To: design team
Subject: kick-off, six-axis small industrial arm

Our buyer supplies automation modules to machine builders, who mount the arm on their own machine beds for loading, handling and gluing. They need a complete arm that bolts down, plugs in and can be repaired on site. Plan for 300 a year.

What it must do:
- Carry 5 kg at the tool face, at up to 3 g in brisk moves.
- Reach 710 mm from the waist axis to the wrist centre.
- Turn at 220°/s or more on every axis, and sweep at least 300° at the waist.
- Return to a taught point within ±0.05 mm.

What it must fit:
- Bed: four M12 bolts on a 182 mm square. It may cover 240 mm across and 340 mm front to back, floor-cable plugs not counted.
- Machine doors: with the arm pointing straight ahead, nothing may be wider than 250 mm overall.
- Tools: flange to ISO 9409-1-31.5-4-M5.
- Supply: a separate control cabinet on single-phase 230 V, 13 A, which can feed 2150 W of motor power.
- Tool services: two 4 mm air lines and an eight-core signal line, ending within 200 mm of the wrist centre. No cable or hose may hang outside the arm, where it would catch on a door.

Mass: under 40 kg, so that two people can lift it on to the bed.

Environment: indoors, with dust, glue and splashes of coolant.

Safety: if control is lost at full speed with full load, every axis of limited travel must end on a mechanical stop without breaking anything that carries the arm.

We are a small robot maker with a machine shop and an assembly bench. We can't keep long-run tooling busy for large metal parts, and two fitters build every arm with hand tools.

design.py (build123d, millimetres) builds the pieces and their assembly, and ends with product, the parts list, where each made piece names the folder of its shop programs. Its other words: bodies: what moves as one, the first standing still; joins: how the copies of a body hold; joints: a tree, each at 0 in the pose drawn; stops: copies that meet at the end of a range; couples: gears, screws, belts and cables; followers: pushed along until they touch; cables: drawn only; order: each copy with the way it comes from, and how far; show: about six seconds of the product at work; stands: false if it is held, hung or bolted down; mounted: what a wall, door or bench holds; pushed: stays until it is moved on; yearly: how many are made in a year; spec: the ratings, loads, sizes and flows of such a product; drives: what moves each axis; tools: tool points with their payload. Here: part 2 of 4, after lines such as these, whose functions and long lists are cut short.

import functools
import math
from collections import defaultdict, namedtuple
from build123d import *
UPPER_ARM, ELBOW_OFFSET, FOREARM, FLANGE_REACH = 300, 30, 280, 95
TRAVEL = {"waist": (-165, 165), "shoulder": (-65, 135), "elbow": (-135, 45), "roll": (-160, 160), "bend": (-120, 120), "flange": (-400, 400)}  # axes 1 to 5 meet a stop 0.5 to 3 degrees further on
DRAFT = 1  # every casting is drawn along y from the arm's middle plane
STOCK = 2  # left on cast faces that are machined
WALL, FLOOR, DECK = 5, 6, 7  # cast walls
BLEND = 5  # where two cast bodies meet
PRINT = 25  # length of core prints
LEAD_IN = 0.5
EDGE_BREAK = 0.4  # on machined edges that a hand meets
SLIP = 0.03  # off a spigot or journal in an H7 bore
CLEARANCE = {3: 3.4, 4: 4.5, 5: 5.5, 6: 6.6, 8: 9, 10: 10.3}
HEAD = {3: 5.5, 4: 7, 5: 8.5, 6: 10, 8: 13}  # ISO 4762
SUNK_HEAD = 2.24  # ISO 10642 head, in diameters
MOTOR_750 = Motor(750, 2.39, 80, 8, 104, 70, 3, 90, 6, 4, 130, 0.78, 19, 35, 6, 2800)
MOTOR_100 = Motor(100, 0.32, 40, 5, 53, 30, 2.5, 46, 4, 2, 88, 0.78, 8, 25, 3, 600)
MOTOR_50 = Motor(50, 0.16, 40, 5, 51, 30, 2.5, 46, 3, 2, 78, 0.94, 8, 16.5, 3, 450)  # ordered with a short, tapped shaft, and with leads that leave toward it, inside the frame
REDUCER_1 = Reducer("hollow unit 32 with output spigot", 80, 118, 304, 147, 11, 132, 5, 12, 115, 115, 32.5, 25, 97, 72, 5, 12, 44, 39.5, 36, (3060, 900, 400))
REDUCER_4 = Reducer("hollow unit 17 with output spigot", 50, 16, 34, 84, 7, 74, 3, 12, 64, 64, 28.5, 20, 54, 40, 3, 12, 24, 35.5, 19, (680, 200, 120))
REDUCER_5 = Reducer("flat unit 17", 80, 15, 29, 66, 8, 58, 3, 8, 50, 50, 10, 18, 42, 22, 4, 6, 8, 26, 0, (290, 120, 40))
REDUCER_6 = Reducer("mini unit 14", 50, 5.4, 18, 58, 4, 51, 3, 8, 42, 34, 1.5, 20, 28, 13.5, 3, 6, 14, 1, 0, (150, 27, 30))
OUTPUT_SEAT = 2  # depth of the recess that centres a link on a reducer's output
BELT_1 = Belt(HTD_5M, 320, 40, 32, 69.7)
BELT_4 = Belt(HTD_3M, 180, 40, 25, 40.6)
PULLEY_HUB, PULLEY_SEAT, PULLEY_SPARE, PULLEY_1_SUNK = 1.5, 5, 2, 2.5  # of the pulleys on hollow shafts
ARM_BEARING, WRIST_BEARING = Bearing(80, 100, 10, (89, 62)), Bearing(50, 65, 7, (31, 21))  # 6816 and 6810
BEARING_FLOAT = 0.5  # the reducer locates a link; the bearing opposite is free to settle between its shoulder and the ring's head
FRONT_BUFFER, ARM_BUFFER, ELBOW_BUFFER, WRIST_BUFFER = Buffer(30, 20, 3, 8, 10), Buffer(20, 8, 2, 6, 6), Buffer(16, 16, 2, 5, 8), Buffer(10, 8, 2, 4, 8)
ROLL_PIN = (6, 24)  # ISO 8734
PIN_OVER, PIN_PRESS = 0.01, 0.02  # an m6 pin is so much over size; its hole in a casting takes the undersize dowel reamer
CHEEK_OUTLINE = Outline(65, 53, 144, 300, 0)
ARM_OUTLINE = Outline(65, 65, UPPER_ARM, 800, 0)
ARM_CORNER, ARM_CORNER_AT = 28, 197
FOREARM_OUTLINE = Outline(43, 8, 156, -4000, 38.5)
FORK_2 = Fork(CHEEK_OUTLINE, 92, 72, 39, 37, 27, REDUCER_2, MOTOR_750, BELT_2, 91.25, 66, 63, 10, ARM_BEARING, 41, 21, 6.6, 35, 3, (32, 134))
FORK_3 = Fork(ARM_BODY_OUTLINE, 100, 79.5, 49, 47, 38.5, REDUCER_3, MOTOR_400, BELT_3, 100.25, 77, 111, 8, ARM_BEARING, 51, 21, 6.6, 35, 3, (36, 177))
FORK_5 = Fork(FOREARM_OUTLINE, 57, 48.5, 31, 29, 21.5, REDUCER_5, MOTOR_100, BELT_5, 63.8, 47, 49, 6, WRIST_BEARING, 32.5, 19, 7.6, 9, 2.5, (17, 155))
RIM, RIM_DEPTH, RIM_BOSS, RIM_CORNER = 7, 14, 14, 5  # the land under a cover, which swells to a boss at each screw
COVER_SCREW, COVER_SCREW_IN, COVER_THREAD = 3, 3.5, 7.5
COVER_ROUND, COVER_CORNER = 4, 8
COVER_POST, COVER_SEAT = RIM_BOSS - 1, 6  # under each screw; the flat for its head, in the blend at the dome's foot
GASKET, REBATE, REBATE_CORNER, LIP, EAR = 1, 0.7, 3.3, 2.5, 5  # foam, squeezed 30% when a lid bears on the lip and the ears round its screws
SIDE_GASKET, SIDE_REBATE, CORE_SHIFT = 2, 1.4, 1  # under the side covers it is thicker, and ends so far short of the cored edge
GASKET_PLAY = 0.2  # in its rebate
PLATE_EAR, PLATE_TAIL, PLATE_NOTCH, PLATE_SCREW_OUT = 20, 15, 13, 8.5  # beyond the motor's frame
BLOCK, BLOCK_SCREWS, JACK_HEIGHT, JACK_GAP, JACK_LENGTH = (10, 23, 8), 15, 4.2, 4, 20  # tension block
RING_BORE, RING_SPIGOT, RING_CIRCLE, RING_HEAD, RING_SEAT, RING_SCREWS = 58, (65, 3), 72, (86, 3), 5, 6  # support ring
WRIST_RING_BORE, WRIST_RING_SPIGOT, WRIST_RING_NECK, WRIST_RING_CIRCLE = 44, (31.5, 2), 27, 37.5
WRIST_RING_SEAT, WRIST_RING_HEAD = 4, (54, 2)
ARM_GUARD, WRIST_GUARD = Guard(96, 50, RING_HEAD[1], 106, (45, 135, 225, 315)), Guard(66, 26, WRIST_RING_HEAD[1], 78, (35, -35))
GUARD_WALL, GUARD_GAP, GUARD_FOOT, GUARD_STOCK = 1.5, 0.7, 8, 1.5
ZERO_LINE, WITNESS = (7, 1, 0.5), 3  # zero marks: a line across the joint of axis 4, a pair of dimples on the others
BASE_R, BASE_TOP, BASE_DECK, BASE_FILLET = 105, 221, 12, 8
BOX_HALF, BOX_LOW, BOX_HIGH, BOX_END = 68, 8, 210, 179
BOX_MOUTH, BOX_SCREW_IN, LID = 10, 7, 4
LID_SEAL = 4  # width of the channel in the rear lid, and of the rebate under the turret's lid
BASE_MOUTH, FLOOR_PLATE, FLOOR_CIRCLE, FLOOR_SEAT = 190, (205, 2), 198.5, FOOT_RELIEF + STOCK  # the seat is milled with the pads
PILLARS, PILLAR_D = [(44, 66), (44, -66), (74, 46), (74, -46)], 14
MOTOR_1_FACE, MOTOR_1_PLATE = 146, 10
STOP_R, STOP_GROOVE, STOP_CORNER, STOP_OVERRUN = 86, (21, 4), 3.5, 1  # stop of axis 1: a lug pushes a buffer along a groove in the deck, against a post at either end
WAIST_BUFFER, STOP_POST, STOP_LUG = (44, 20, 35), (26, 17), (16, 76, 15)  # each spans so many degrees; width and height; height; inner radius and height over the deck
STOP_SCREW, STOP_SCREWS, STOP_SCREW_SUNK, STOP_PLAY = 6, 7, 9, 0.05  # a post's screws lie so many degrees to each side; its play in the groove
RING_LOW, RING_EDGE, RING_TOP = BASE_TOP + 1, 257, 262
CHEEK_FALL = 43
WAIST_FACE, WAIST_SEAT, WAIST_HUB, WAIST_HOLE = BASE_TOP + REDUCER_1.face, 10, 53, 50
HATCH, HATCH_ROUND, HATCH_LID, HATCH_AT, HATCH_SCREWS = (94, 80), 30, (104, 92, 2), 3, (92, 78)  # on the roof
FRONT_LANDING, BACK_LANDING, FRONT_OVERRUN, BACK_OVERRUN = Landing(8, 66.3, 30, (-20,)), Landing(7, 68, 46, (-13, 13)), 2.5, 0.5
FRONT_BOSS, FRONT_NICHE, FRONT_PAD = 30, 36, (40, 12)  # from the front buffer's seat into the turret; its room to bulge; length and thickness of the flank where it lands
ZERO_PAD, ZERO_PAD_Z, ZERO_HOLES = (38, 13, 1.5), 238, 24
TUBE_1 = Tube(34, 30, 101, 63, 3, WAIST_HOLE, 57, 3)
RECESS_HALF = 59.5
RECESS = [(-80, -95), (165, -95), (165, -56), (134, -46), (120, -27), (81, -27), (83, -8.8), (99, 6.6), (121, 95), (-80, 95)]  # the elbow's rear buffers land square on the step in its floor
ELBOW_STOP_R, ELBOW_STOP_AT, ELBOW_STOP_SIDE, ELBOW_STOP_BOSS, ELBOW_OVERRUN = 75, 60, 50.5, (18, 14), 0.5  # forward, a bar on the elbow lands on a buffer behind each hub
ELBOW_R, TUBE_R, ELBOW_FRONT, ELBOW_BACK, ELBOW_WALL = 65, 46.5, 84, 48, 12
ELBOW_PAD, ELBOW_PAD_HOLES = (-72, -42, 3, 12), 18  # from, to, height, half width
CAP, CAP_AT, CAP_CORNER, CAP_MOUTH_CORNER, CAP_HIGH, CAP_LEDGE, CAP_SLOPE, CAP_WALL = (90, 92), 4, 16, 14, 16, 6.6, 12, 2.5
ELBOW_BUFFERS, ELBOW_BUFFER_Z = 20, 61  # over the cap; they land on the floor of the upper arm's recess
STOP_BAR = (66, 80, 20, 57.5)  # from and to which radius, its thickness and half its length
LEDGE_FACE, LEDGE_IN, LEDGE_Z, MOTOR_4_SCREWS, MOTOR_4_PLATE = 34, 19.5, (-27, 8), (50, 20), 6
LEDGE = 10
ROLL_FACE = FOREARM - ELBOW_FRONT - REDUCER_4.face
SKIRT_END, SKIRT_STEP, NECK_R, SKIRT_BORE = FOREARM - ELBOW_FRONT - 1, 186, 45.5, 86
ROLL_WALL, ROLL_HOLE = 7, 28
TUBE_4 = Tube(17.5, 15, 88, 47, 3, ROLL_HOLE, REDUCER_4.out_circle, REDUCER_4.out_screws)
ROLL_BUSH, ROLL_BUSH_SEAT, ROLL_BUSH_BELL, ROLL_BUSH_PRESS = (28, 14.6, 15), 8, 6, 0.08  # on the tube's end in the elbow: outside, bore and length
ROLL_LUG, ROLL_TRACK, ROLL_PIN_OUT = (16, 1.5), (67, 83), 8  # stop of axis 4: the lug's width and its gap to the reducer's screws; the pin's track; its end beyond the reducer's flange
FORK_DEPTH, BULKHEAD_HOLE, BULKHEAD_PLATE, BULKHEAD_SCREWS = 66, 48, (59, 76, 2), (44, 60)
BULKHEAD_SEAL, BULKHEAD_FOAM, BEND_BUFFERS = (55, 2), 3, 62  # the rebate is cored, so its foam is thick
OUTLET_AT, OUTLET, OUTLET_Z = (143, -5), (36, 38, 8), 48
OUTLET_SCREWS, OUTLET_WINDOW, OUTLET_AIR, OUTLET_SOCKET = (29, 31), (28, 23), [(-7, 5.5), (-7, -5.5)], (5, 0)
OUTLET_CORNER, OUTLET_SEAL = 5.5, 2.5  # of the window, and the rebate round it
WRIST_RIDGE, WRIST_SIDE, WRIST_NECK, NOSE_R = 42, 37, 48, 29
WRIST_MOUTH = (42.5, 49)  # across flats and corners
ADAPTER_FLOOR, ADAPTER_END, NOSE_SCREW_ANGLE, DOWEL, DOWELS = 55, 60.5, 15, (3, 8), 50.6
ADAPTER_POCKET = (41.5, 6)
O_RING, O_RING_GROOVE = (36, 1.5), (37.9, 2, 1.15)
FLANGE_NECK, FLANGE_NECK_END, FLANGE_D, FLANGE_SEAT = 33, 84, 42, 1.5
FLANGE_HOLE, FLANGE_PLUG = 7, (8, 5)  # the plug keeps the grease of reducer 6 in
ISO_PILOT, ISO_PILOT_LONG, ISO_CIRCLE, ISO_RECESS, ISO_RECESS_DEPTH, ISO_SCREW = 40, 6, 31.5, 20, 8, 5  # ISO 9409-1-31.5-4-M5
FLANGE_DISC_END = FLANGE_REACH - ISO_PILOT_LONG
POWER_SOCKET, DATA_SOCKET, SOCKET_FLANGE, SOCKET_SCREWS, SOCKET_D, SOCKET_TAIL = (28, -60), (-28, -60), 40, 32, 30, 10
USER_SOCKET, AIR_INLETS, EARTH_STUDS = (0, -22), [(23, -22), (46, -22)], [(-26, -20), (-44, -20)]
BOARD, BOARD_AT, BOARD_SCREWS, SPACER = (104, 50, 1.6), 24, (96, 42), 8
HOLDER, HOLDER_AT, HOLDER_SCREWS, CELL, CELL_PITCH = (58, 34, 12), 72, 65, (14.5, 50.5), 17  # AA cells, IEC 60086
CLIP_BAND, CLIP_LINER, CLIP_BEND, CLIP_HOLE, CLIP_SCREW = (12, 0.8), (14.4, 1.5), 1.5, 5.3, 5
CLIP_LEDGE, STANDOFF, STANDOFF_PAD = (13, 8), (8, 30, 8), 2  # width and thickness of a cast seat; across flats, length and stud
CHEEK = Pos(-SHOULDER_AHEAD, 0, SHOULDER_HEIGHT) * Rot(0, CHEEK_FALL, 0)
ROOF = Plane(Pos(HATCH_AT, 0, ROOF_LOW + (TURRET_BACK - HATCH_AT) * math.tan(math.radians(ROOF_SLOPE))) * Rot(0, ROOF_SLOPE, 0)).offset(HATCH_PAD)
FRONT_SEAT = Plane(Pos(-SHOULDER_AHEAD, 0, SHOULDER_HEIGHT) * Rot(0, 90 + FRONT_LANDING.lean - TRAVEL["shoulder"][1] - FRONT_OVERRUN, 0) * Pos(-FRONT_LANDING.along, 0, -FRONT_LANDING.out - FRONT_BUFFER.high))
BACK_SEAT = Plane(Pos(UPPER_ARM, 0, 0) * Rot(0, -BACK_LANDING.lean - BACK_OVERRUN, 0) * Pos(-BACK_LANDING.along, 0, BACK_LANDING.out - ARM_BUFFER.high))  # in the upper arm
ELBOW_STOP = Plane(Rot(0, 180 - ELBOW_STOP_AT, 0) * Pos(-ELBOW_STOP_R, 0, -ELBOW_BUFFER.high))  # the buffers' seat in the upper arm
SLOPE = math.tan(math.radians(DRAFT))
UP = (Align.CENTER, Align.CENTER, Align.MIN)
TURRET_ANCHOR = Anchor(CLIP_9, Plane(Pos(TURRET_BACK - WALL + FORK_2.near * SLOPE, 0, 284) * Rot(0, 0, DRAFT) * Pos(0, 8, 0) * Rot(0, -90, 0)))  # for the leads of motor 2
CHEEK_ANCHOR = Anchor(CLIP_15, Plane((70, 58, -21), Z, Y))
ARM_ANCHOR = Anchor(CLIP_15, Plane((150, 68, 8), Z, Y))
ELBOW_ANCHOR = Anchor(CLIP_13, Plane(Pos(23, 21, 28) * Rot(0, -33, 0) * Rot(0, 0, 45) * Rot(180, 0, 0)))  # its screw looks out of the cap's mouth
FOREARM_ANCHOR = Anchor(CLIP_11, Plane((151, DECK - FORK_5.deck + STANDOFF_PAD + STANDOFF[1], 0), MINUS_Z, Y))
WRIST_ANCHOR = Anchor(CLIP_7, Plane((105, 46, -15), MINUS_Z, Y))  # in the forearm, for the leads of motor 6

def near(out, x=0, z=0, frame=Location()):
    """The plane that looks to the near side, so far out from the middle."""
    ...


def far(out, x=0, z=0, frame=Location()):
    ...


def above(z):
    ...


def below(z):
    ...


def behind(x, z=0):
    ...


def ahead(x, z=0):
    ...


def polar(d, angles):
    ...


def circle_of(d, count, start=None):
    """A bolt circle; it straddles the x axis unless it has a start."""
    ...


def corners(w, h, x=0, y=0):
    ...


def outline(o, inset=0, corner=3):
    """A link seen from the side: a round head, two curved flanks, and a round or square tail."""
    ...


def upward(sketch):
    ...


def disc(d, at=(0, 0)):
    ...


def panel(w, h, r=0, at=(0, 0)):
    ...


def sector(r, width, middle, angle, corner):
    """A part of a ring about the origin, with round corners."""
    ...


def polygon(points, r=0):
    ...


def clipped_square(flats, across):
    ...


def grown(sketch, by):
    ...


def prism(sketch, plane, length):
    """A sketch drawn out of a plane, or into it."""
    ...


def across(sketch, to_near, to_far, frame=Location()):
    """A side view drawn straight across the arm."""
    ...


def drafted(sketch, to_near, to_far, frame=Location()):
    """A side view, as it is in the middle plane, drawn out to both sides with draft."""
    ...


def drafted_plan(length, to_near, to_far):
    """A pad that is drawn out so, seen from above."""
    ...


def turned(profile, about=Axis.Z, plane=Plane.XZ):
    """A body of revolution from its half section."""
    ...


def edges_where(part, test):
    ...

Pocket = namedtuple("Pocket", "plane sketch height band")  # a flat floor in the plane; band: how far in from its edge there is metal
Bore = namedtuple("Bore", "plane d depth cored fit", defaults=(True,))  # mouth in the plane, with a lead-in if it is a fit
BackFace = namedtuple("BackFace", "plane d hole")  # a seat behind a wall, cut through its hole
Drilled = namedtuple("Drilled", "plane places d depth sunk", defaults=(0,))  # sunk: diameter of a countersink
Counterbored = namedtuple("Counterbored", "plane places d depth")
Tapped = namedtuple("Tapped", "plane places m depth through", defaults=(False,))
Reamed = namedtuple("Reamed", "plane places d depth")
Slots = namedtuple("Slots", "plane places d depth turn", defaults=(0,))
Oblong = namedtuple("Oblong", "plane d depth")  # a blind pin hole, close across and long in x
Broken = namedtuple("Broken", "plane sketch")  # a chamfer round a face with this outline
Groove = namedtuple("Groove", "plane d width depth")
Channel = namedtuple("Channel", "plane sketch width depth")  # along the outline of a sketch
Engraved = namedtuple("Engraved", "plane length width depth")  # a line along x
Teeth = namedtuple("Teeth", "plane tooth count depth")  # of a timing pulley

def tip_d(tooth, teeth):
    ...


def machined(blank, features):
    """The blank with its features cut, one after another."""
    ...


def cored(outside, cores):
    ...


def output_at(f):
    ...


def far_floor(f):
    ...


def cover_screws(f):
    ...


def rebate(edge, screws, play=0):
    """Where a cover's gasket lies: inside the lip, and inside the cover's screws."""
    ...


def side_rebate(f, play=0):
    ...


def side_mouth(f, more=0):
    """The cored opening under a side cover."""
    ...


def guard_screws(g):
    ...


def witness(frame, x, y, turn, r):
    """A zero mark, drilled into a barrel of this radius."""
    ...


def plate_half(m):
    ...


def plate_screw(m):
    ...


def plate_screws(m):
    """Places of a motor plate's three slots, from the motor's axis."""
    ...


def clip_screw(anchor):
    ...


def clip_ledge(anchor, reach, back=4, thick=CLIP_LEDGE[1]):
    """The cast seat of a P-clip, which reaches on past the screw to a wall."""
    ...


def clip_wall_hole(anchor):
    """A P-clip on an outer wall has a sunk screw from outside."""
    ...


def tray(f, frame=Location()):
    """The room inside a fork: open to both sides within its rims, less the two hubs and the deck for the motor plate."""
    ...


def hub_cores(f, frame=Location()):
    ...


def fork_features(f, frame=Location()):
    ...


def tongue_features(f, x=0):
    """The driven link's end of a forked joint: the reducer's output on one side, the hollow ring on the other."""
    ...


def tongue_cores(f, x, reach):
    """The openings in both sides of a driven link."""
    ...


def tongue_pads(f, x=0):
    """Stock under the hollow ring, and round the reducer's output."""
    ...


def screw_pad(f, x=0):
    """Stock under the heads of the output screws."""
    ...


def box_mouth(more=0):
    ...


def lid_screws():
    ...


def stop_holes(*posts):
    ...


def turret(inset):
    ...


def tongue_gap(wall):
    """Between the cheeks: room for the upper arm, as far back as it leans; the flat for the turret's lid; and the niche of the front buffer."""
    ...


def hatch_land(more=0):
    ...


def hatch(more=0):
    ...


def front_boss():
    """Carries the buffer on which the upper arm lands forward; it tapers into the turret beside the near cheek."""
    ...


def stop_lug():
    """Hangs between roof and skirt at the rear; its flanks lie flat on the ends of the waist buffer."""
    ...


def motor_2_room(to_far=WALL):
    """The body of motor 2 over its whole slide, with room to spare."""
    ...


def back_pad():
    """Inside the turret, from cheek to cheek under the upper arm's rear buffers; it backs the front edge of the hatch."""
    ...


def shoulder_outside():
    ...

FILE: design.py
@functools.cache
def shoulder_cores():
    f, under, seat = FORK_2, RING_TOP - FLOOR - 1, WAIST_FACE + WAIST_SEAT
    with BuildPart() as inner:
        add(turret(WALL))
        add(prism(outline(f.outline), near(f.deck - FLOOR - 1, frame=CHEEK), f.near), mode=Mode.SUBTRACT)
    with BuildPart() as room:
        add(inner.part)
        add(tray(f, CHEEK))
        add([tongue_gap(FLOOR), back_pad()], mode=Mode.SUBTRACT)
        add(clip_ledge(CHEEK_ANCHOR, CHEEK_ANCHOR.clip.end + 2, 32, CHEEK_ANCHOR.seat.origin.Y - f.gap).moved(CHEEK), mode=Mode.SUBTRACT)
        add(hub_cores(f, CHEEK))
        add([tongue_gap(0) - front_boss(), motor_2_room()])
        add(prism(hatch(), ROOF.offset(STOCK + 1), -STOCK - FLOOR - 6))
        add(prism(disc(REDUCER_1.out_circle + 14), above(seat + STOCK), 10))
        add(turned([(0, seat + 5), (0, RING_LOW - STOCK - PRINT), (BASE_R + 5, RING_LOW - STOCK - PRINT), (BASE_R + 5, RING_LOW - STOCK), (BASE_R - FLOOR, RING_LOW - STOCK),
                    (BASE_R - FLOOR, under - 3), (BASE_R - FLOOR - 3, under), (WAIST_HUB + 3, under), (WAIST_HUB, WAIST_FACE - OUTPUT_SEAT - STOCK), (WAIST_HOLE / 2 - STOCK, WAIST_FACE - OUTPUT_SEAT - STOCK), (WAIST_HOLE / 2 - STOCK, seat + 5)]))
        add(stop_lug(), mode=Mode.SUBTRACT)
    return [room.part]


def shoulder_features():
    f, r, hub, pad = FORK_2, REDUCER_1, below(WAIST_FACE), near(BASE_R + ZERO_PAD[2], z=ZERO_PAD_Z)
    return [
        Pocket(below(RING_LOW), disc(2 * BASE_R + 8), STOCK + 1, 12),
        Broken(below(RING_LOW), disc(2 * BASE_R)),
        Pocket(below(WAIST_FACE - OUTPUT_SEAT), disc(r.body + 4), STOCK + 1, (r.body - WAIST_HOLE) / 2 + 5),  # runs 1 clear of the reducer's housing
        Bore(below(WAIST_FACE - OUTPUT_SEAT), r.out, OUTPUT_SEAT, WAIST_HOLE - 2 * STOCK),  # on the output of reducer 1
        Bore(hub, WAIST_HOLE, WAIST_SEAT + STOCK + 0.5, WAIST_HOLE - 2 * STOCK),
        BackFace(below(WAIST_FACE + WAIST_SEAT), r.out_circle + 11, WAIST_HOLE),
        Drilled(hub, circle_of(r.out_circle, r.out_screws), CLEARANCE[r.out_screw], WAIST_SEAT + 0.3),
        Tapped(hub, circle_of(TUBE_1.circle, TUBE_1.screws), 3, WAIST_SEAT, True),
        *fork_features(f, CHEEK),
        Tapped(Plane(CHEEK * clip_screw(CHEEK_ANCHOR).location), [(0, 0)], CLIP_SCREW, 9),
        Pocket(pad, panel(ZERO_PAD[0] + 10, ZERO_PAD[1] + 10, 7), STOCK + 1, ZERO_PAD[1]),  # seat of the zeroing gauge
        Broken(pad, grown(panel(ZERO_PAD[0], ZERO_PAD[1], 3), -(WALL + ZERO_PAD[2]) * 3 * SLOPE)),
        Tapped(pad, [(s * ZERO_HOLES / 2, 0) for s in (1, -1)], 4, 4),
        Pocket(ROOF, hatch_land(0.5), STOCK + 1, 24),  # land for the lid
        Pocket(ROOF.offset(-REBATE), hatch(LID_SEAL), REBATE, LID_SEAL + 1),
        Tapped(ROOF, corners(*HATCH_SCREWS), 3, FLOOR + 1),
    ]


def buffer_places(landing):
    return [(0, y) for y in landing.places]


def shoulder_jig_holes():
    return [
        Tapped(FRONT_SEAT, buffer_places(FRONT_LANDING), FRONT_BUFFER.screw, FRONT_BUFFER.stud + 2),
        clip_wall_hole(TURRET_ANCHOR),
        witness(CHEEK, 0, -FORK_2.gap - 4, -80 - CHEEK_FALL, CHEEK_OUTLINE.head + 0.5),
        witness(Rot(90, 0, 0), 0, RING_LOW + 5, 0, BASE_R),
    ]


def make_shoulder():
    return machined(cored(shoulder_outside(), shoulder_cores()), shoulder_features() + shoulder_jig_holes())


# ================================================================ Upper arm
def tongue_blends():
    """Where the tongue leaves the wide part of the arm."""
    f, half = FORK_3, FORK_2.link
    with BuildPart() as blends:
        add([across(outline(f.outline, (half + 3 * BLEND - f.near) * SLOPE), f.far, f.far), across(panel(2 * UPPER_ARM, UPPER_ARM), half, half)])
        fillet(edges_where(blends, lambda p: abs(abs(p.Y) - half) < 0.01 and abs(p.Z) < UPPER_ARM / 3), BLEND)
        add(across(outline(ARM_OUTLINE), half + BLEND, half + BLEND), mode=Mode.INTERSECT)
        split(bisect_by=behind(ARM_CORNER_AT))
    return blends.part


@functools.cache
def upper_arm_outside():
    f = FORK_3
    with BuildPart() as arm:
        add(drafted(outline(f.outline, -f.near * SLOPE), f.near + STOCK, f.far + STOCK))
        add(drafted(outline(ARM_OUTLINE, -f.near * SLOPE), FORK_2.link, FORK_2.link))
        add(tongue_blends())
        add([*tongue_pads(FORK_2, UPPER_ARM), elbow_stop_bosses()])
    return arm.part


def elbow_gap(wall):
    """Between the cheeks and down the front: room for the elbow housing and the folded forearm."""
    f, half = FORK_3, RECESS_HALF + wall
    side = grown(polygon(RECESS, 8), wall) if wall else polygon(RECESS, 8)
    hub = f.outline.head - wall - 0.5
    with BuildPart() as gap:
        add(across(side, half, half))
        add([prism(disc(2 * hub), plane, half) for plane in (near(f.gap + wall), far(f.gap + wall))], mode=Mode.SUBTRACT)
    return gap.part


def elbow_stop_places():
    return [(0, s * ELBOW_STOP_SIDE) for s in (1, -1)]


def elbow_stop_bosses():
    """Behind each hub, with a web to it."""
    d, long = ELBOW_STOP_BOSS
    web = polygon([(0, 0), (d, 0), (d + 7, -long - 8), (d / 4, -long), (0, -long)])
    with BuildPart() as bosses:
        add([prism(disc(d - 0.2, place), ELBOW_STOP, -long) for place in elbow_stop_places()])
        add([prism(web, near(out, frame=ELBOW_STOP.location), RECESS_HALF - FORK_3.gap) for out in (FORK_3.gap, -RECESS_HALF)])
    return bosses.part


def front_pad():
    """Inside the front flank, where it lands on the shoulder's buffer."""
    flank = Pos(UPPER_ARM, 0, 0) * Rot(0, FRONT_LANDING.lean, 0) * Pos(-FRONT_LANDING.along, 0, -FRONT_LANDING.out)
    long, thick = FRONT_PAD
    return across(polygon([(-long / 2 - thick, 0), (long / 2 + thick, 0), (long / 2, thick), (-long / 2, thick)]), FORK_2.link, FORK_2.link, flank)


@functools.cache
def upper_arm_cores():
    f, t = FORK_3, FORK_2
    with BuildPart() as room:
        add(tray(f))
        add(drafted(outline(ARM_OUTLINE, WALL - f.near * SLOPE), t.inside, t.inside) & across(panel(UPPER_ARM, UPPER_ARM, at=(ARM_CORNER_AT + UPPER_ARM / 2, 0)), f.near, f.near))
        add(elbow_gap(FLOOR), mode=Mode.SUBTRACT)
        add(prism(panel(19, UPPER_ARM, at=(f.deck_from + 9.5, 0)), near(RECESS_HALF), f.deck - RECESS_HALF), mode=Mode.SUBTRACT)
        add(screw_pad(t, UPPER_ARM), mode=Mode.SUBTRACT)
        add(prism(panel(ARM_BUFFER.d + 6, 2 * t.link), BACK_SEAT.offset(-WALL), 2 * WALL), mode=Mode.SUBTRACT)  # under the buffers
        add(prism(panel(2 * ARM_BUFFER.screw + 2, 2 * t.link), BACK_SEAT, -ARM_BUFFER.stud - 6), mode=Mode.SUBTRACT)
        add([front_pad(), clip_ledge(ARM_ANCHOR, f.outline.head)], mode=Mode.SUBTRACT)
        add([*hub_cores(f), elbow_gap(0) - elbow_stop_bosses(), *tongue_cores(t, UPPER_ARM, t.link + PRINT)])
    return [room.part]


def upper_arm_features():
    f, b = FORK_3, ARM_BUFFER
    return [
        *fork_features(f),
        *tongue_features(FORK_2, UPPER_ARM),
        Tapped(clip_screw(ARM_ANCHOR), [(0, 0)], CLIP_SCREW, CLIP_LEDGE[1], True),
        *[Pocket(BACK_SEAT, disc(b.d + 4, at), b.high, b.d) for at in buffer_places(BACK_LANDING)],  # the buffers lie sunk in the rear flank, with room to bulge
        Tapped(BACK_SEAT, buffer_places(BACK_LANDING), b.screw, b.stud + 1.5),
    ]


def upper_arm_jig_holes():
    return [
        witness(Location(), UPPER_ARM, 4 - FORK_2.link, 190, ARM_OUTLINE.head + 1),
        witness(Location(), 0, -FORK_3.gap - 5, -90, ARM_OUTLINE.head),
        Tapped(Plane(ELBOW_STOP.offset(-ELBOW_STOP_BOSS[1]).location * Rot(180, 0, 0)), elbow_stop_places(), ELBOW_BUFFER.screw, ELBOW_STOP_BOSS[1], True),
    ]


def make_upper_arm():
    return machined(cored(upper_arm_outside(), upper_arm_cores()), upper_arm_features() + upper_arm_jig_holes())


# ================================================================ Elbow housing
def cap_outline(inset=0, corner=None):
    return panel(CAP[0] - 2 * inset, CAP[1] - 2 * inset, corner or CAP_CORNER - inset)


def cap_screws():
    """In the corners, where the land is widest."""
    short = 2 * CAP_CORNER - (CAP_CORNER - COVER_SCREW_IN) * math.sqrt(2)
    return corners(CAP[0] - short, CAP[1] - short)


def elbow_back():
    """The outline of the flat that cuts the barrel and the tube off at the rear, about axis 3."""
    half = FORK_3.link
    side, middle = (math.sqrt(r ** 2 - ELBOW_BACK ** 2) for r in (ELBOW_R, ELBOW_R + half * SLOPE))
    with BuildSketch() as shape:
        Polygon((-half, -side), (0, -middle), (half, -side), (half, side), (half - BLEND, side + BLEND), (BLEND - half, side + BLEND), (-half, side), align=None)
        with Locations((0, ELBOW_OFFSET)):
            Circle(TUBE_R)
    return upward(shape.sketch)


def stop_bar():
    """Lies across the underside of the barrel; its ends reach out over the hubs of the upper arm."""
    inner, outer, thick, half = STOP_BAR
    face = Rot(0, 90 + TRAVEL["elbow"][1] + ELBOW_OVERRUN - ELBOW_STOP_AT, 0) * Pos(0, 0, (ELBOW_STOP_SIDE - ELBOW_BUFFER.d / 2) * SLOPE - thick / 2)
    with BuildSketch() as section:
        add(panel(outer - inner, thick, at=((inner + outer) / 2, 0)))
        fillet(section.vertices().group_by(Axis.X)[-1], 3)
    return [drafted(section.sketch, half, half, face), drafted(panel(2 * WALL, thick, at=(inner, 0)), FORK_3.link, FORK_3.link, face)]


def elbow_buffers():
    return [(s * ELBOW_BUFFERS / 2, ELBOW_BUFFER_Z - CAP_AT) for s in (1, -1)]


@functools.cache
def elbow_outside():
    f, (x0, x1, high, half) = FORK_3, ELBOW_PAD
    with BuildPart() as elbow:
        extrude(far(RECESS_HALF) * disc(2 * (ELBOW_R + (f.link + RECESS_HALF) * SLOPE)), amount=-2 * RECESS_HALF, taper=DRAFT)
        add(prism(disc(2 * TUBE_R), behind(-ELBOW_FRONT - STOCK, ELBOW_OFFSET), 2 * ELBOW_FRONT))
        fillet(edges_where(elbow, lambda p: abs(math.hypot(p.Y, p.Z - ELBOW_OFFSET) - TUBE_R) < 0.01 and abs(math.hypot(p.X, p.Z) - ELBOW_R) < 2), BLEND)
        split(bisect_by=Plane.XZ)
        mirror(about=Plane.XZ)
        add(across(panel(UPPER_ARM, UPPER_ARM, at=(ELBOW_BACK + 8 - UPPER_ARM / 2, 0)), f.link, f.link), mode=Mode.INTERSECT)
        add([*tongue_pads(f), *stop_bar()])
        add(drafted(panel(x1 - x0, 12, 2, ((x0 + x1) / 2, ELBOW_OFFSET + TUBE_R + high + STOCK - 6)), half, half))  # pad for the zeroing gauge
    return elbow.part


@functools.cache
def elbow_cores():
    f, front, back = FORK_3, -ELBOW_FRONT + ELBOW_WALL, ELBOW_BACK - 10
    with BuildPart() as room:
        add(across(disc(2 * (ELBOW_R - WALL + 0.5)), f.link, f.link))
        add(prism(disc(2 * (TUBE_R - WALL)), behind(front, ELBOW_OFFSET), UPPER_ARM))
        add(across(panel(back - front, UPPER_ARM, at=((front + back) / 2, 0)), f.inside, f.inside), mode=Mode.INTERSECT)
        add(prism(cap_outline(RIM, CAP_MOUTH_CORNER), behind(back - 5, CAP_AT), PRINT))
        add(prism(disc(REDUCER_4.tail - 2 * STOCK), ahead(front + 1, ELBOW_OFFSET), PRINT))
        for plane in (near(LEDGE_IN), far(LEDGE_IN)):  # ledges for the motor plate
            add(prism(panel(LEDGE + STOCK, LEDGE_Z[1] - LEDGE_Z[0], 2, ((STOCK - LEDGE) / 2 - LEDGE_FACE, plane.y_dir.Z * sum(LEDGE_Z) / 2)), plane, f.link), mode=Mode.SUBTRACT)
        add(clip_ledge(ELBOW_ANCHOR, f.inside), mode=Mode.SUBTRACT)
        add(screw_pad(f), mode=Mode.SUBTRACT)
        add(tongue_cores(f, 0, f.link + PRINT))
        add(prism(disc(2 * TUBE_R + 8), ahead(-ELBOW_FRONT - STOCK, ELBOW_OFFSET), PRINT))
        add(prism(panel(2 * f.link + 8, 2 * ELBOW_R + 10), behind(ELBOW_BACK + STOCK, ELBOW_OFFSET / 2), PRINT))
    return [room.part]


def elbow_features():
    r, front, back, (x0, x1, high, half) = REDUCER_4, ahead(-ELBOW_FRONT, ELBOW_OFFSET), behind(ELBOW_BACK, CAP_AT), ELBOW_PAD
    pad = Plane(((x0 + x1) / 2, 0, ELBOW_OFFSET + TUBE_R + high))
    return [
        *tongue_features(FORK_3),
        Engraved(near(TUBE_R, -ELBOW_FRONT, ELBOW_OFFSET), *ZERO_LINE),
        Pocket(pad, panel(x1 - x0 + 10, 2 * half + 10, 7), STOCK + 1, 2 * half),  # seat of the zeroing gauge
        Broken(pad, drafted_plan(x1 - x0, half, half)),
        Tapped(pad, [(s * ELBOW_PAD_HOLES / 2, 0) for s in (1, -1)], 4, 5),
        Pocket(front, disc(2 * TUBE_R + 6), STOCK + 1, TUBE_R + 6 - r.tail / 2),  # seat and pilot of reducer 4
        Broken(front, disc(2 * TUBE_R)),
        Bore(front, r.tail, ELBOW_WALL + 0.5, r.tail - 2 * STOCK),
        Tapped(front, circle_of(r.circle, r.screws), r.screw, 8),
        Reamed(front, [(0, r.circle / 2)], ROLL_PIN[0] - PIN_PRESS, ROLL_PIN[1] - ROLL_PIN_OUT - r.flange),
        Pocket(back, panel(2 * FORK_3.link + 12, 2 * ELBOW_R + 4, 11, (0, 17 - CAP_AT)), STOCK + 1, 42),  # land for the cap and the buffers
        Broken(behind(ELBOW_BACK), elbow_back()),
        Pocket(back.offset(-REBATE), rebate(cap_outline, cap_screws()), REBATE, RIM + 0.5),
        Tapped(back, cap_screws(), COVER_SCREW, 7),
        Tapped(back, elbow_buffers(), ELBOW_BUFFER.screw, 10, True),
        Pocket(behind(-LEDGE_FACE, sum(LEDGE_Z) / 2), panel(66, LEDGE_Z[1] - LEDGE_Z[0] + 12, 8.5), STOCK + 1, 20),
    ]


def elbow_jig_holes():
    return [
        Tapped(behind(-LEDGE_FACE, ELBOW_OFFSET - BELT_4.centres), corners(*MOTOR_4_SCREWS), 4, LEDGE, True),
        Tapped(clip_screw(ELBOW_ANCHOR), [(0, 0)], CLIP_SCREW, CLIP_LEDGE[1], True),
        witness(Location(), 0, 4 - FORK_3.link, 0, ELBOW_R),
    ]


def make_elbow_housing():
    return machined(cored(elbow_outside(), elbow_cores()), elbow_features() + elbow_jig_holes())


# ================================================================ Forearm
def wrist_gap(wall):
    return across(panel(2 * FORK_DEPTH, 2 * FORK_DEPTH, at=(wall, 0)), FORK_5.gap + 1.5 * wall, FORK_5.gap + 1.4 * wall)


def outlet_pad():
    """Its length, and how far it reaches to the near and the far side."""
    return OUTLET[0] + 2, OUTLET[1] / 2 + 1 - OUTLET_AT[1], OUTLET[1] / 2 + 1 + OUTLET_AT[1]


@functools.cache
def forearm_outside():
    f, start, (long, to_near, to_far) = FORK_5, FORK_5.outline.length - 6, outlet_pad()
    with BuildPart() as forearm:
        add(drafted(outline(f.outline, -f.near * SLOPE), f.near + STOCK, f.far + STOCK))
        add(turned([(start, 0), (start, NECK_R), (SKIRT_STEP - 1, NECK_R), (SKIRT_STEP, TUBE_R), (SKIRT_END + STOCK, TUBE_R), (SKIRT_END + STOCK, 0)], Axis.X))
        add(drafted(panel(long, 12, 1, (OUTLET_AT[0], OUTLET_Z + STOCK - 6)), to_near, to_far))
    return forearm.part


def roll_lug(more=0):
    """Seen from the elbow; the pin of axis 4 meets its flanks."""
    inner, outer = ROLL_TRACK[0] / 2 - more, SKIRT_BORE / 2 + 1
    return panel(ROLL_LUG[0] + 2 * more, outer - inner, 1, (0, -(inner + outer) / 2))


def roll_track():
    with BuildSketch() as track:
        Circle(ROLL_TRACK[1] / 2)
        add(roll_lug(), mode=Mode.SUBTRACT)
        fillet([v for v in track.vertices() if v.Y < 2 - ROLL_TRACK[1] / 2], 3.3)
    return upward(track.sketch)


def bend_buffers():
    return [(0, s * BEND_BUFFERS / 2) for s in (1, -1)]


def standoff_seat():
    return clip_screw(FOREARM_ANCHOR).offset(-STANDOFF[1])


def outlet_window(more=0):
    return panel(OUTLET_WINDOW[0] + 2 * more, OUTLET_WINDOW[1] + 2 * more, OUTLET_CORNER + more)

@functools.cache
def forearm_cores():
    f, wall, mouth = FORK_5, ROLL_FACE - ROLL_WALL - STOCK, ROLL_FACE + OUTPUT_SEAT + STOCK
    with BuildPart() as room:
        add(tray(f))
        add(wrist_gap(FLOOR), mode=Mode.SUBTRACT)
        add(prism(panel(FORK_DEPTH + FLOOR - f.deck_from, UPPER_ARM, at=((FORK_DEPTH + FLOOR + f.deck_from) / 2, 0)), near(f.gap), f.deck - f.gap), mode=Mode.SUBTRACT)
        add([prism(disc(GUARD_FOOT, foot), far(f.gap), far_floor(f) + GUARD_STOCK - f.gap) for foot in guard_screws(WRIST_GUARD)], mode=Mode.SUBTRACT)
        add([clip_ledge(WRIST_ANCHOR, f.outline.head, -6), prism(disc(CLIP_LEDGE[0]), standoff_seat(), -STANDOFF_PAD - 1)], mode=Mode.SUBTRACT)
        add([*hub_cores(f), wrist_gap(0)])
        add([prism(disc(BULKHEAD_HOLE), behind(FORK_DEPTH - 1), 2 * FLOOR), prism(disc(BULKHEAD_SEAL[0]), behind(FORK_DEPTH), BULKHEAD_SEAL[1])])
        add(turned([(f.outline.length - 10, 0), (f.outline.length - 10, NECK_R - 8), (wall - 3, NECK_R - 8), (wall, NECK_R - 11), (wall, ROLL_HOLE / 2 - STOCK), (mouth, ROLL_HOLE / 2 - STOCK), (mouth, ROLL_TRACK[1] / 2 - STOCK),
                    (SKIRT_STEP + STOCK, ROLL_TRACK[1] / 2 - STOCK), (SKIRT_STEP + STOCK + 1, SKIRT_BORE / 2 - STOCK), (SKIRT_END + STOCK, SKIRT_BORE / 2 - STOCK), (SKIRT_END + STOCK, TUBE_R + 4), (SKIRT_END + PRINT, TUBE_R + 4), (SKIRT_END + PRINT, 0)], Axis.X))
        add(prism(roll_lug(STOCK), behind(mouth - 1), SKIRT_STEP - mouth + 1), mode=Mode.SUBTRACT)
    return [room.part]


def forearm_features():
    r, end, hub, pad = REDUCER_4, behind(SKIRT_END), behind(ROLL_FACE), Plane(Pos(*OUTLET_AT, OUTLET_Z))
    return [
        *fork_features(FORK_5),
        Pocket(end, disc(2 * TUBE_R + 6), STOCK + 1, 10),
        Broken(end, disc(2 * TUBE_R)),
        Bore(end, SKIRT_BORE, SKIRT_END - SKIRT_STEP, ROLL_TRACK[1] - 2 * STOCK, False),  # over the flange of reducer 4
        Pocket(behind(SKIRT_STEP - ROLL_LUG[1]), disc(ROLL_TRACK[1] + 1), ROLL_LUG[1] + 0.5, 11),  # top of the stop lug
        Pocket(behind(ROLL_FACE + OUTPUT_SEAT), roll_track(), SKIRT_STEP - ROLL_LUG[1] - ROLL_FACE - OUTPUT_SEAT, 11),
        Pocket(behind(ROLL_FACE + OUTPUT_SEAT), disc(ROLL_TRACK[0] - 1), STOCK + 1, (ROLL_TRACK[0] - ROLL_HOLE) / 2 + STOCK),  # runs 1 clear of the reducer's housing
        Bore(behind(ROLL_FACE + OUTPUT_SEAT), r.out, OUTPUT_SEAT, ROLL_HOLE - 2 * STOCK),
        Bore(hub, ROLL_HOLE, ROLL_WALL + STOCK + 0.5, ROLL_HOLE - 2 * STOCK),
        BackFace(behind(ROLL_FACE - ROLL_WALL), TUBE_4.flange + 1, ROLL_HOLE),
        Drilled(hub, circle_of(r.out_circle, r.out_screws), CLEARANCE[r.out_screw], ROLL_WALL + 0.3),
        Pocket(pad, panel(OUTLET[0] + 14, OUTLET[1] + 14, 9), STOCK + 1, 30),  # seat of the outlet block
        Broken(pad.shift_origin((OUTLET_AT[0], 0, OUTLET_Z)), drafted_plan(*outlet_pad())),
        Pocket(pad.offset(-10), outlet_window(), 10, 15),
        Pocket(pad.offset(-REBATE), outlet_window(OUTLET_SEAL), REBATE, OUTLET_SEAL + 1),
        Tapped(pad, corners(*OUTLET_SCREWS), 3, 9),
        Tapped(near(FORK_5.deck), [(standoff_seat().origin.X, standoff_seat().origin.Z)], CLIP_SCREW, DECK + STANDOFF_PAD, True),
        Tapped(clip_screw(WRIST_ANCHOR), [(0, 0)], CLIP_SCREW, CLIP_LEDGE[1], True),
        Engraved(near(TUBE_R, SKIRT_END - ZERO_LINE[0] / 2 + 1), *ZERO_LINE),
    ]


def forearm_jig_holes():
    return [
        Tapped(ahead(FORK_DEPTH), corners(*BULKHEAD_SCREWS), 3, FLOOR, True),
        Tapped(ahead(FORK_DEPTH), bend_buffers(), WRIST_BUFFER.screw, FLOOR, True),
        witness(Location(), 0, -FORK_5.gap - 4, 0, FOREARM_OUTLINE.head + 0.5),
    ]


def make_forearm():
    return machined(cored(forearm_outside(), forearm_cores()), forearm_features() + forearm_jig_holes())


# ================================================================ Wrist body
def crowned(inset, half):
    ridge = WRIST_RIDGE - inset
    side = ridge - (WRIST_RIDGE - WRIST_SIDE) * half / FORK_5.link
    with BuildSketch() as section:
        Polygon((0, -half), (side, -half), (ridge, 0), (side, half), (0, half), align=None)
        fillet(section.vertices().sort_by(Axis.X)[-1], 20)
        fillet([v for v in section.vertices() if v.X > 0 and abs(v.Y) == half], 3 if inset else 1)
    with BuildPart() as barrel:
        revolve(section.sketch, Axis.Y)
    return barrel.part


def nose_screws(long):
    angles = (0, 180) if long else (90, 270)
    return polar(REDUCER_6.circle, [a + s * NOSE_SCREW_ANGLE for a in angles for s in (-1, 1)])


@functools.cache
def wrist_outside():
    with BuildPart() as wrist:
        add([crowned(0, FORK_5.link), *tongue_pads(FORK_5)])
        add(turned([(0, -20), (NOSE_R - 2.5, -20), (NOSE_R, -WRIST_NECK), (NOSE_R, -WRIST_NECK - STOCK), (0, -WRIST_NECK - STOCK)]))
    return wrist.part


@functools.cache
def wrist_cores():
    f = FORK_5
    with BuildPart() as room:
        add(crowned(WALL, f.inside))
        add(prism(clipped_square(*WRIST_MOUTH), below(0), WRIST_NECK + PRINT))
        add(tongue_cores(f, 0, f.link + PRINT / 2))
        add(prism(disc(2 * NOSE_R + 6), below(-WRIST_NECK - STOCK), PRINT))
    return [room.part]


def wrist_features():
    end = below(-WRIST_NECK)
    return [
        *tongue_features(FORK_5),
        Pocket(end, disc(2 * NOSE_R + 6), STOCK + 1, 14),
        Tapped(end, nose_screws(True), 3, 9.5),
        Reamed(end, circle_of(DOWELS, 2, 0), DOWEL[0], DOWEL[1] / 2 + 0.5),
    ]


def wrist_jig_holes():
    f, r = FORK_5, REDUCER_5
    return [
        Drilled(far(-f.inside), circle_of(r.out_circle, r.out_screws), CLEARANCE[r.out_screw], output_at(f) - f.inside + 0.5, SUNK_HEAD * r.out_screw),
        witness(Location(), 0, 4 - f.link, -90, WRIST_SIDE + 0.5),
    ]


def make_wrist_body():
    return machined(cored(wrist_outside(), wrist_cores()), wrist_features() + wrist_jig_holes())


# ================================================================ Covers
def dome(shape, wall, high, ledge, slope, inside):
    """The raised part of a moulded cover, or the room under it."""
    lean = math.tan(math.radians(slope))
    inset = ledge - wall * lean + inside * wall / math.cos(math.radians(slope))
    with BuildPart() as body:
        extrude(shape(inset), amount=high - inside * wall, taper=slope)
        fillet(body.edges().group_by(Axis.Z)[-1], COVER_ROUND - inside * wall)
    return body.part


def cover_room(shape, wall, high, ledge, slope, screws):
    """Under the dome; a post at each screw carries the flange on over the gasket."""
    with BuildPart() as room:
        add(dome(shape, wall, high, ledge, slope, True))
        with Locations(*screws):
            Cone(COVER_POST / 2, COVER_POST / 2 - high * SLOPE, high, align=UP, mode=Mode.SUBTRACT)
    return room.part


def cover_solid(shape, wall, high, ledge, slope):
    with BuildPart() as cover:
        extrude(shape(0), amount=wall, taper=DRAFT)
        add(dome(shape, wall, high, ledge, slope, False))
        fillet(cover.faces().filter_by(Plane.XY).sort_by(Axis.Z)[1].inner_wires()[0].edges(), wall / 2)
    return cover.part


def moulded_cover(shape, wall, high, ledge, slope, screws):
    with BuildPart() as cover:
        add(cover_solid(shape, wall, high, ledge, slope))
        add(cover_room(shape, wall, high, ledge, slope, screws), mode=Mode.SUBTRACT)
        with Locations(*[(x, y, wall) for x, y in screws]):
            Hole(CLEARANCE[COVER_SCREW] / 2, wall)
            Cylinder(COVER_SEAT / 2, wall, align=UP, mode=Mode.SUBTRACT)
    return cover.part


def side_cover_sizes(f):
    def shape(inset):  # the dome's wall stays even round its corners
        return outline(f.outline, inset, COVER_CORNER - max(inset - f.ledge, 0))

    return shape, f.cover_wall, f.dome, f.ledge, f.slope, cover_screws(f)


def elbow_cap_sizes():
    return cap_outline, CAP_WALL, CAP_HIGH, CAP_LEDGE, CAP_SLOPE, cap_screws()


def make_shoulder_cover():
    return moulded_cover(*side_cover_sizes(FORK_2))


def make_elbow_cover():
    return moulded_cover(*side_cover_sizes(FORK_3))


def make_forearm_cover():
    return moulded_cover(*side_cover_sizes(FORK_5))


def make_elbow_cap():
    return moulded_cover(*elbow_cap_sizes())


# ================================================================ Sheet pieces
Sheet = namedtuple("Sheet", "sketch thickness features", defaults=((),))  # the flat with its cut holes; what is drilled and tapped afterwards


def pierced(sketch, *holes):
    with BuildSketch() as flat:
        add(sketch)
        for d, places in holes:
            with Locations(*places):
                Circle(d / 2, mode=Mode.SUBTRACT)
    return flat.sketch


def from_sheet(sheet):
    return machined(prism(sheet.sketch, Plane.XY, sheet.thickness), sheet.features)


def foam_ring(outer, inner, thickness=GASKET):
    with BuildSketch() as ring:
        add(outer)
        add(inner, mode=Mode.SUBTRACT)
    return Sheet(ring.sketch, thickness)


def gasket(f):
    return foam_ring(side_rebate(f, GASKET_PLAY), side_mouth(f, CORE_SHIFT), SIDE_GASKET)


def cap_gasket():
    return foam_ring(rebate(cap_outline, cap_screws(), GASKET_PLAY), cap_outline(RIM, CAP_MOUTH_CORNER))


def turret_gasket():
    return foam_ring(hatch(LID_SEAL - GASKET_PLAY), hatch())


def connector_gasket():
    return foam_ring(box_mouth(LID_SEAL - GASKET_PLAY), box_mouth(GASKET_PLAY))


def outlet_gasket():
    return foam_ring(outlet_window(OUTLET_SEAL - GASKET_PLAY), outlet_window())


def bulkhead_gasket():
    return foam_ring(disc(BULKHEAD_SEAL[0] - 2 * GASKET_PLAY), disc(BULKHEAD_HOLE), BULKHEAD_FOAM)


def floor_plate():  # has no gasket, so that the base drains
    return Sheet(pierced(disc(FLOOR_PLATE[0]), (CLEARANCE[3], circle_of(FLOOR_CIRCLE, 4, 0))), FLOOR_PLATE[1])


def turret_lid():
    return Sheet(pierced(panel(*HATCH_LID[:2], 6), (CLEARANCE[3], corners(*HATCH_SCREWS))), HATCH_LID[2])


def bulkhead_plate():
    return Sheet(pierced(panel(*BULKHEAD_PLATE[:2], 6), (CLEARANCE[3], corners(*BULKHEAD_SCREWS)), (CLEARANCE[WRIST_BUFFER.screw], bend_buffers())), BULKHEAD_PLATE[2])


def socket_screws():
    return [p for at in (POWER_SOCKET, DATA_SOCKET) for p in corners(SOCKET_SCREWS, SOCKET_SCREWS, *at)]


def holder_screws():
    return [(s * HOLDER_SCREWS / 2, HOLDER_AT) for s in (1, -1)]


def connector_plate():
    flat = pierced(panel(2 * BOX_HALF + 2, BOX_HIGH - BOX_LOW + 3, 5), (CLEARANCE[4], lid_screws()), (SOCKET_D + 0.4, [POWER_SOCKET, DATA_SOCKET]), (CLEARANCE[10], [USER_SOCKET, *AIR_INLETS]))
    return Sheet(flat, LID, [
        Channel(below(0), box_mouth(LID_SEAL / 2), LID_SEAL, REBATE),
        Tapped(above(LID), socket_screws() + holder_screws() + corners(*BOARD_SCREWS, 0, BOARD_AT), 3, LID, True),
        Tapped(above(LID), EARTH_STUDS, 4, LID, True),  # one for each earth wire, on a spot masked from the coat
    ])


def make_shoulder_gasket():
    return from_sheet(gasket(FORK_2))


def make_elbow_gasket():
    return from_sheet(gasket(FORK_3))


def make_forearm_gasket():
    return from_sheet(gasket(FORK_5))


def make_cap_gasket():
    return from_sheet(cap_gasket())


def make_turret_gasket():
    return from_sheet(turret_gasket())


def make_connector_gasket():
    return from_sheet(connector_gasket())


def make_outlet_gasket():
    return from_sheet(outlet_gasket())


def make_bulkhead_gasket():
    return from_sheet(bulkhead_gasket())


def make_floor_plate():
    return from_sheet(floor_plate())


def make_turret_lid():
    return from_sheet(turret_lid())


def make_bulkhead_plate():
    return from_sheet(bulkhead_plate())


def make_connector_plate():
    return from_sheet(connector_plate())


def guard_top(g):
    return g.head + GUARD_GAP + GUARD_WALL


def ring_guard(g):  # keeps the harness off a turning ring, and leads it in over a bell mouth; z = 0 under its feet
    top, r = guard_top(g), g.bore / 2
    with BuildPart() as guard:
        with BuildSketch(Plane.XZ) as section:
            Polygon((r, -top), (r + GUARD_WALL, -top), (r + GUARD_WALL, top - GUARD_WALL), (g.d / 2, top - GUARD_WALL), (g.d / 2, top), (r, top), align=None)
            for x, z, radius in ((r, top, top), (r + GUARD_WALL, top - GUARD_WALL, top - GUARD_WALL)):
                fillet([v for v in section.vertices() if (v - Vertex(x, z, 0)).center().length < 0.01], radius)
        revolve(axis=Axis.Z)
        with BuildSketch(above(top)):
            with Locations(*[Rot(0, 0, angle) * Pos((g.circle - GUARD_FOOT) / 2, 0) for angle in g.feet]):
                Rectangle(GUARD_FOOT, GUARD_FOOT)
        extrude(amount=-GUARD_WALL)
        with Locations(*guard_screws(g)):
            Cylinder(GUARD_FOOT / 2, top, align=UP)
            Cylinder(CLEARANCE[3] / 2, top, align=UP, mode=Mode.SUBTRACT)
    return guard.part


def make_cable_guard():
    return ring_guard(ARM_GUARD)


def make_wrist_guard():
    return ring_guard(WRIST_GUARD)


def make_encoder_board():
    return from_sheet(Sheet(pierced(panel(*BOARD[:2], 2), (3.2, corners(*BOARD_SCREWS))), BOARD[2]))


# ================================================================ Milled pieces
Plate = namedtuple("Plate", "sketch thickness features")


def motor_seat(m, thick):
    return [Bore(above(thick), m.pilot, thick + 0.5, 0), Tapped(above(thick), circle_of(m.circle, 4), m.screw, thick, True)]


def fork_motor_plate(f):  # slides on three screws; the tension bolt pushes in its notch
    m, half = f.motor, plate_half(f.motor)
    front, notch, round_at = -m.frame / 2 - PLATE_EAR, -m.frame / 2 - 3, m.frame / 2 + PLATE_TAIL - half
    with BuildSketch() as shape:
        with BuildLine():
            Polyline((round_at, half), (front, half), (front, PLATE_NOTCH), (notch, PLATE_NOTCH), (notch, -PLATE_NOTCH), (front, -PLATE_NOTCH), (front, -half), (round_at, -half))
            ThreePointArc((round_at, -half), (round_at + half, 0), (round_at, half))
        make_face()
        fillet([v for v in shape.vertices() if v.X < 0], 4.5)
    return Plate(upward(shape.sketch), f.plate, [*motor_seat(m, f.plate), Slots(above(f.plate), plate_screws(m), CLEARANCE[plate_screw(m)], f.plate)])


def pillar_slots():
    return [(x - BELT_1.centres, y) for x, y in PILLARS]


def waist_blocks():
    """The tension blocks ride on the plate, and their bolts push on the two rear pillars."""
    return [(x + PILLAR_D / 2 + JACK_GAP + BLOCK[0] / 2, y) for x, y in pillar_slots()[2:]]


def waist_motor_plate():
    half, top = [(-43, 48), (-37, 76), (-15, 76), (3, 59), (28, 59), (43, 43)], above(MOTOR_1_PLATE)
    return Plate(polygon(half + [(x, -y) for x, y in half[::-1]], 8), MOTOR_1_PLATE, [
        *motor_seat(MOTOR_750, MOTOR_1_PLATE),
        Slots(top, pillar_slots(), CLEARANCE[5], MOTOR_1_PLATE),
        Tapped(top, [(x + u, y + v) for x, y in waist_blocks() for u, v in block_screws()], 3, MOTOR_1_PLATE, True),
    ])


def roll_slots():
    return corners(*MOTOR_4_SCREWS[::-1])


def roll_motor_plate():
    return Plate(panel(44, MOTOR_4_SCREWS[0] + 11, 4), MOTOR_4_PLATE, [*motor_seat(MOTOR_100, MOTOR_4_PLATE), Slots(above(MOTOR_4_PLATE), roll_slots(), CLEARANCE[4], MOTOR_4_PLATE)])


def block_screws():
    return [(0, s * BLOCK_SCREWS / 2) for s in (1, -1)]


def tension_block():
    long, wide, high = BLOCK
    return Plate(panel(long, wide, 3.5), high, [Drilled(above(high), block_screws(), CLEARANCE[3], high), Tapped(ahead(-long / 2, JACK_HEIGHT), [(0, 0)], 4, long, True)])


def outlet_block():
    long, wide, high = OUTLET
    top = above(high)
    return Plate(panel(long, wide, 3), high, [Drilled(top, corners(*OUTLET_SCREWS), CLEARANCE[3], high), Tapped(top, OUTLET_AIR, 5, high, True), Tapped(top, [OUTLET_SOCKET], 10, high, True)])


def stop_post():  # stands in the end of the deck's groove, about axis 1
    angle, high = STOP_POST
    plan = sector(STOP_R, STOP_GROOVE[0] - STOP_PLAY, 0, angle - math.degrees(STOP_PLAY / STOP_R), STOP_CORNER)
    return Plate(plan, high, [Drilled(above(high), stop_holes(0), CLEARANCE[STOP_SCREW], high), Counterbored(above(high), stop_holes(0), HEAD[STOP_SCREW] + 1, STOP_SCREW_SUNK)])


def waist_buffer():  # lies in that groove, under the shoulder's roof; it gives a quarter of its length to stop the loaded arm
    angle, wide, high = WAIST_BUFFER
    return Plate(sector(STOP_R, wide, 180, angle, 1), high, [])


def make_waist_buffer():
    return from_sheet(waist_buffer())


def make_stop_post():
    return from_sheet(stop_post())


def make_waist_motor_plate():
    return from_sheet(waist_motor_plate())


def make_shoulder_motor_plate():
    return from_sheet(fork_motor_plate(FORK_2))


def make_elbow_motor_plate():
    return from_sheet(fork_motor_plate(FORK_3))


def make_roll_motor_plate():
    return from_sheet(roll_motor_plate())


def make_bend_motor_plate():
    return from_sheet(fork_motor_plate(FORK_5))


def make_tension_block():
    return from_sheet(tension_block())


def make_outlet_block():
    return from_sheet(outlet_block())


# ================================================================ Turned pieces
Round = namedtuple("Round", "outside inside features")  # (diameter, z) from the lowest z up; what is milled and drilled afterwards


def steps(z, *lengths, lead=LEAD_IN, hollow=False):
    """A stepped profile from (diameter, up to z) pairs, with both ends chamfered."""
    points, edge = [], 2 * lead * (1 if hollow else -1)
    for d, top in lengths:
        points += [(d, z), (d, top)]
        z = top
    (d0, z0), (d1, z1) = points[0], points[-1]
    return [(d0 + edge, z0), (d0, z0 + lead), *points[1:-1], (d1, z1 - lead), (d1 + edge, z1)] if lead else points


def from_bar(piece):
    inside = piece.inside or [(0, piece.outside[0][1]), (0, piece.outside[-1][1])]
    return machined(turned([(d / 2, z) for d, z in piece.outside + inside[::-1]]), piece.features)


def pillar_length():
    return BASE_TOP - BASE_DECK - MOTOR_1_FACE - MOTOR_1_PLATE


def motor_pillar():
    long = pillar_length()
    return Round(steps(0, (PILLAR_D, long)), [], [Tapped(plane, [(0, 0)], 5, 12) for plane in (above(long), below(0))])


def support_ring():  # z = 0 sits on the driven link
    b, (spigot, deep), (head, thick) = ARM_BEARING, RING_SPIGOT, RING_HEAD
    top, places = RING_SEAT + b.width + thick, circle_of(RING_CIRCLE, RING_SCREWS)
    return Round(steps(-deep, (spigot - SLIP, 0), (b.bore - 0.01, top - thick + BEARING_FLOAT), (head, top)), steps(-deep, (RING_BORE, top), lead=1.5, hollow=True),
                 [Drilled(above(top), places, CLEARANCE[4], top + 0.3, SUNK_HEAD * 4)])


def wrist_ring():  # its head holds the bearing in
    b, (spigot, deep), (head, thick) = WRIST_BEARING, WRIST_RING_SPIGOT, WRIST_RING_HEAD
    top = WRIST_RING_SEAT + b.width + thick
    return Round(steps(-deep, (spigot - SLIP, 0), (b.bore - 0.01, top - thick + BEARING_FLOAT), (head, top)), steps(-deep, (WRIST_RING_NECK, WRIST_RING_SEAT), (WRIST_RING_BORE, top), hollow=True),
                 [Drilled(above(WRIST_RING_SEAT), circle_of(WRIST_RING_CIRCLE, 4), CLEARANCE[3], WRIST_RING_SEAT + 0.3)])


def cable_tube(t):  # z = 0 under the flange
    return Round(steps(-t.length, (t.d, -4), (t.spigot - 0.1, 0), (t.flange, t.thick), lead=0.3), steps(-t.length, (t.bore, t.thick), lead=0.4, hollow=True),
                 [Drilled(above(t.thick), circle_of(t.circle, t.screws), CLEARANCE[3], t.thick + 0.3)])


def roll_bush():  # pressed over the knurled end of the roll tube, which stops at z = 0; its bore hides the tube's edge
    d, bore, long = ROLL_BUSH
    top = long - ROLL_BUSH_SEAT
    seat = steps(-ROLL_BUSH_SEAT, (TUBE_4.d - ROLL_BUSH_PRESS, 0), (bore, top), hollow=True)[:-2]
    return Round(steps(-ROLL_BUSH_SEAT, (d, top)), seat + [(bore, top)], [])


def hollow_pulley_top(belt):
    return PULLEY_HUB + belt.tooth.width + PULLEY_SPARE


def hollow_pulley(belt, r, end, sunk):  # z = 0 lies on the end of a hollow input shaft
    t, top, places = belt.tooth, hollow_pulley_top(belt), circle_of(end.circle, 6, 0)
    tip = tip_d(t, belt.driven)
    return Round(steps(-PULLEY_SEAT, (round(tip - 2 * t.depth - 0.4, 1), PULLEY_HUB), (tip, top), lead=0), steps(-PULLEY_SEAT, (end.d + SLIP, 0), (r.bore, top), lead=0.3, hollow=True), [
        Teeth(above(top), t, belt.driven, top - PULLEY_HUB),
        Drilled(above(top), places, CLEARANCE[end.screw], top + 0.1),
        *[Counterbored(above(top), places, HEAD[end.screw] + 0.5, sunk)] * bool(sunk),
    ])


def wrist_adapter():
    r, m, back, front = REDUCER_6, MOTOR_50, above(-WRIST_NECK), below(-ADAPTER_END)
    long = ADAPTER_END - WRIST_NECK
    return Round(steps(-ADAPTER_END, (2 * NOSE_R, -WRIST_NECK)), steps(-ADAPTER_END, (r.tail, -ADAPTER_END + r.depth + 0.3), (m.pilot, -WRIST_NECK), lead=0.3, hollow=True), [
        Pocket(above(-ADAPTER_FLOOR), panel(ADAPTER_POCKET[0], ADAPTER_POCKET[0], ADAPTER_POCKET[1]), ADAPTER_FLOOR - WRIST_NECK, 13),
        Tapped(above(-ADAPTER_FLOOR), circle_of(m.circle, 4), m.screw, ADAPTER_END - ADAPTER_FLOOR, True),
        Reamed(back, [(DOWELS / 2, 0)], DOWEL[0], DOWEL[1] / 2 + 0.5),  # one dowel locates it, and the other clocks it
        Oblong(back.shift_origin((-DOWELS / 2, 0, -WRIST_NECK)), DOWEL[0] + SLIP, DOWEL[1] / 2 + 0.5),
        Drilled(back, nose_screws(True), CLEARANCE[r.screw], long),
        Tapped(back, nose_screws(False), r.screw, long, True),
        Groove(front, *O_RING_GROOVE),
        witness(Rot(90, 0, 0), 0, -(ADAPTER_FLOOR + ADAPTER_END) / 2 + 1, 90, NOSE_R),
    ])


def tool_flange():  # its face follows ISO 9409-1-31.5-4-M5
    r, face, seat = REDUCER_6, below(-FLANGE_REACH), -ADAPTER_END - REDUCER_6.face
    floor, rim = ISO_RECESS_DEPTH - FLANGE_REACH, steps(-FLANGE_DISC_END, (FLANGE_D, -FLANGE_NECK_END), lead=EDGE_BREAK)
    plain = steps(-FLANGE_REACH, (ISO_PILOT - 0.02, -FLANGE_DISC_END), (FLANGE_D, -FLANGE_NECK_END), (FLANGE_NECK, seat + FLANGE_SEAT))
    return Round(plain[:3] + rim + plain[-3:],
                 steps(-FLANGE_REACH, (ISO_RECESS, floor), (FLANGE_HOLE, seat), (r.out + SLIP, seat + FLANGE_SEAT), hollow=True), [
        Tapped(face, circle_of(ISO_CIRCLE, 4), ISO_SCREW, 7.5),
        Reamed(face, circle_of(ISO_CIRCLE, 1, 0), ISO_SCREW, 6),
        Drilled(below(floor), circle_of(r.out_circle, r.out_screws), CLEARANCE[r.out_screw], seat - floor + 0.1),
        witness(Rot(90, 0, 0), 0, -(FLANGE_NECK_END + FLANGE_DISC_END) / 2, 90, FLANGE_D / 2),
    ])


def make_motor_pillar():
    return from_bar(motor_pillar())


def make_support_ring():
    return from_bar(support_ring())


def make_wrist_ring():
    return from_bar(wrist_ring())


def make_waist_cable_tube():
    return from_bar(cable_tube(TUBE_1))


def make_roll_cable_tube():
    return from_bar(cable_tube(TUBE_4))


def make_roll_bush():
    with BuildPart() as bush:
        add(from_bar(roll_bush()))
        fillet(bush.edges().filter_by(GeomType.CIRCLE).group_by(Axis.Z)[-1].sort_by(SortBy.RADIUS)[0], ROLL_BUSH_BELL)
    return bush.part
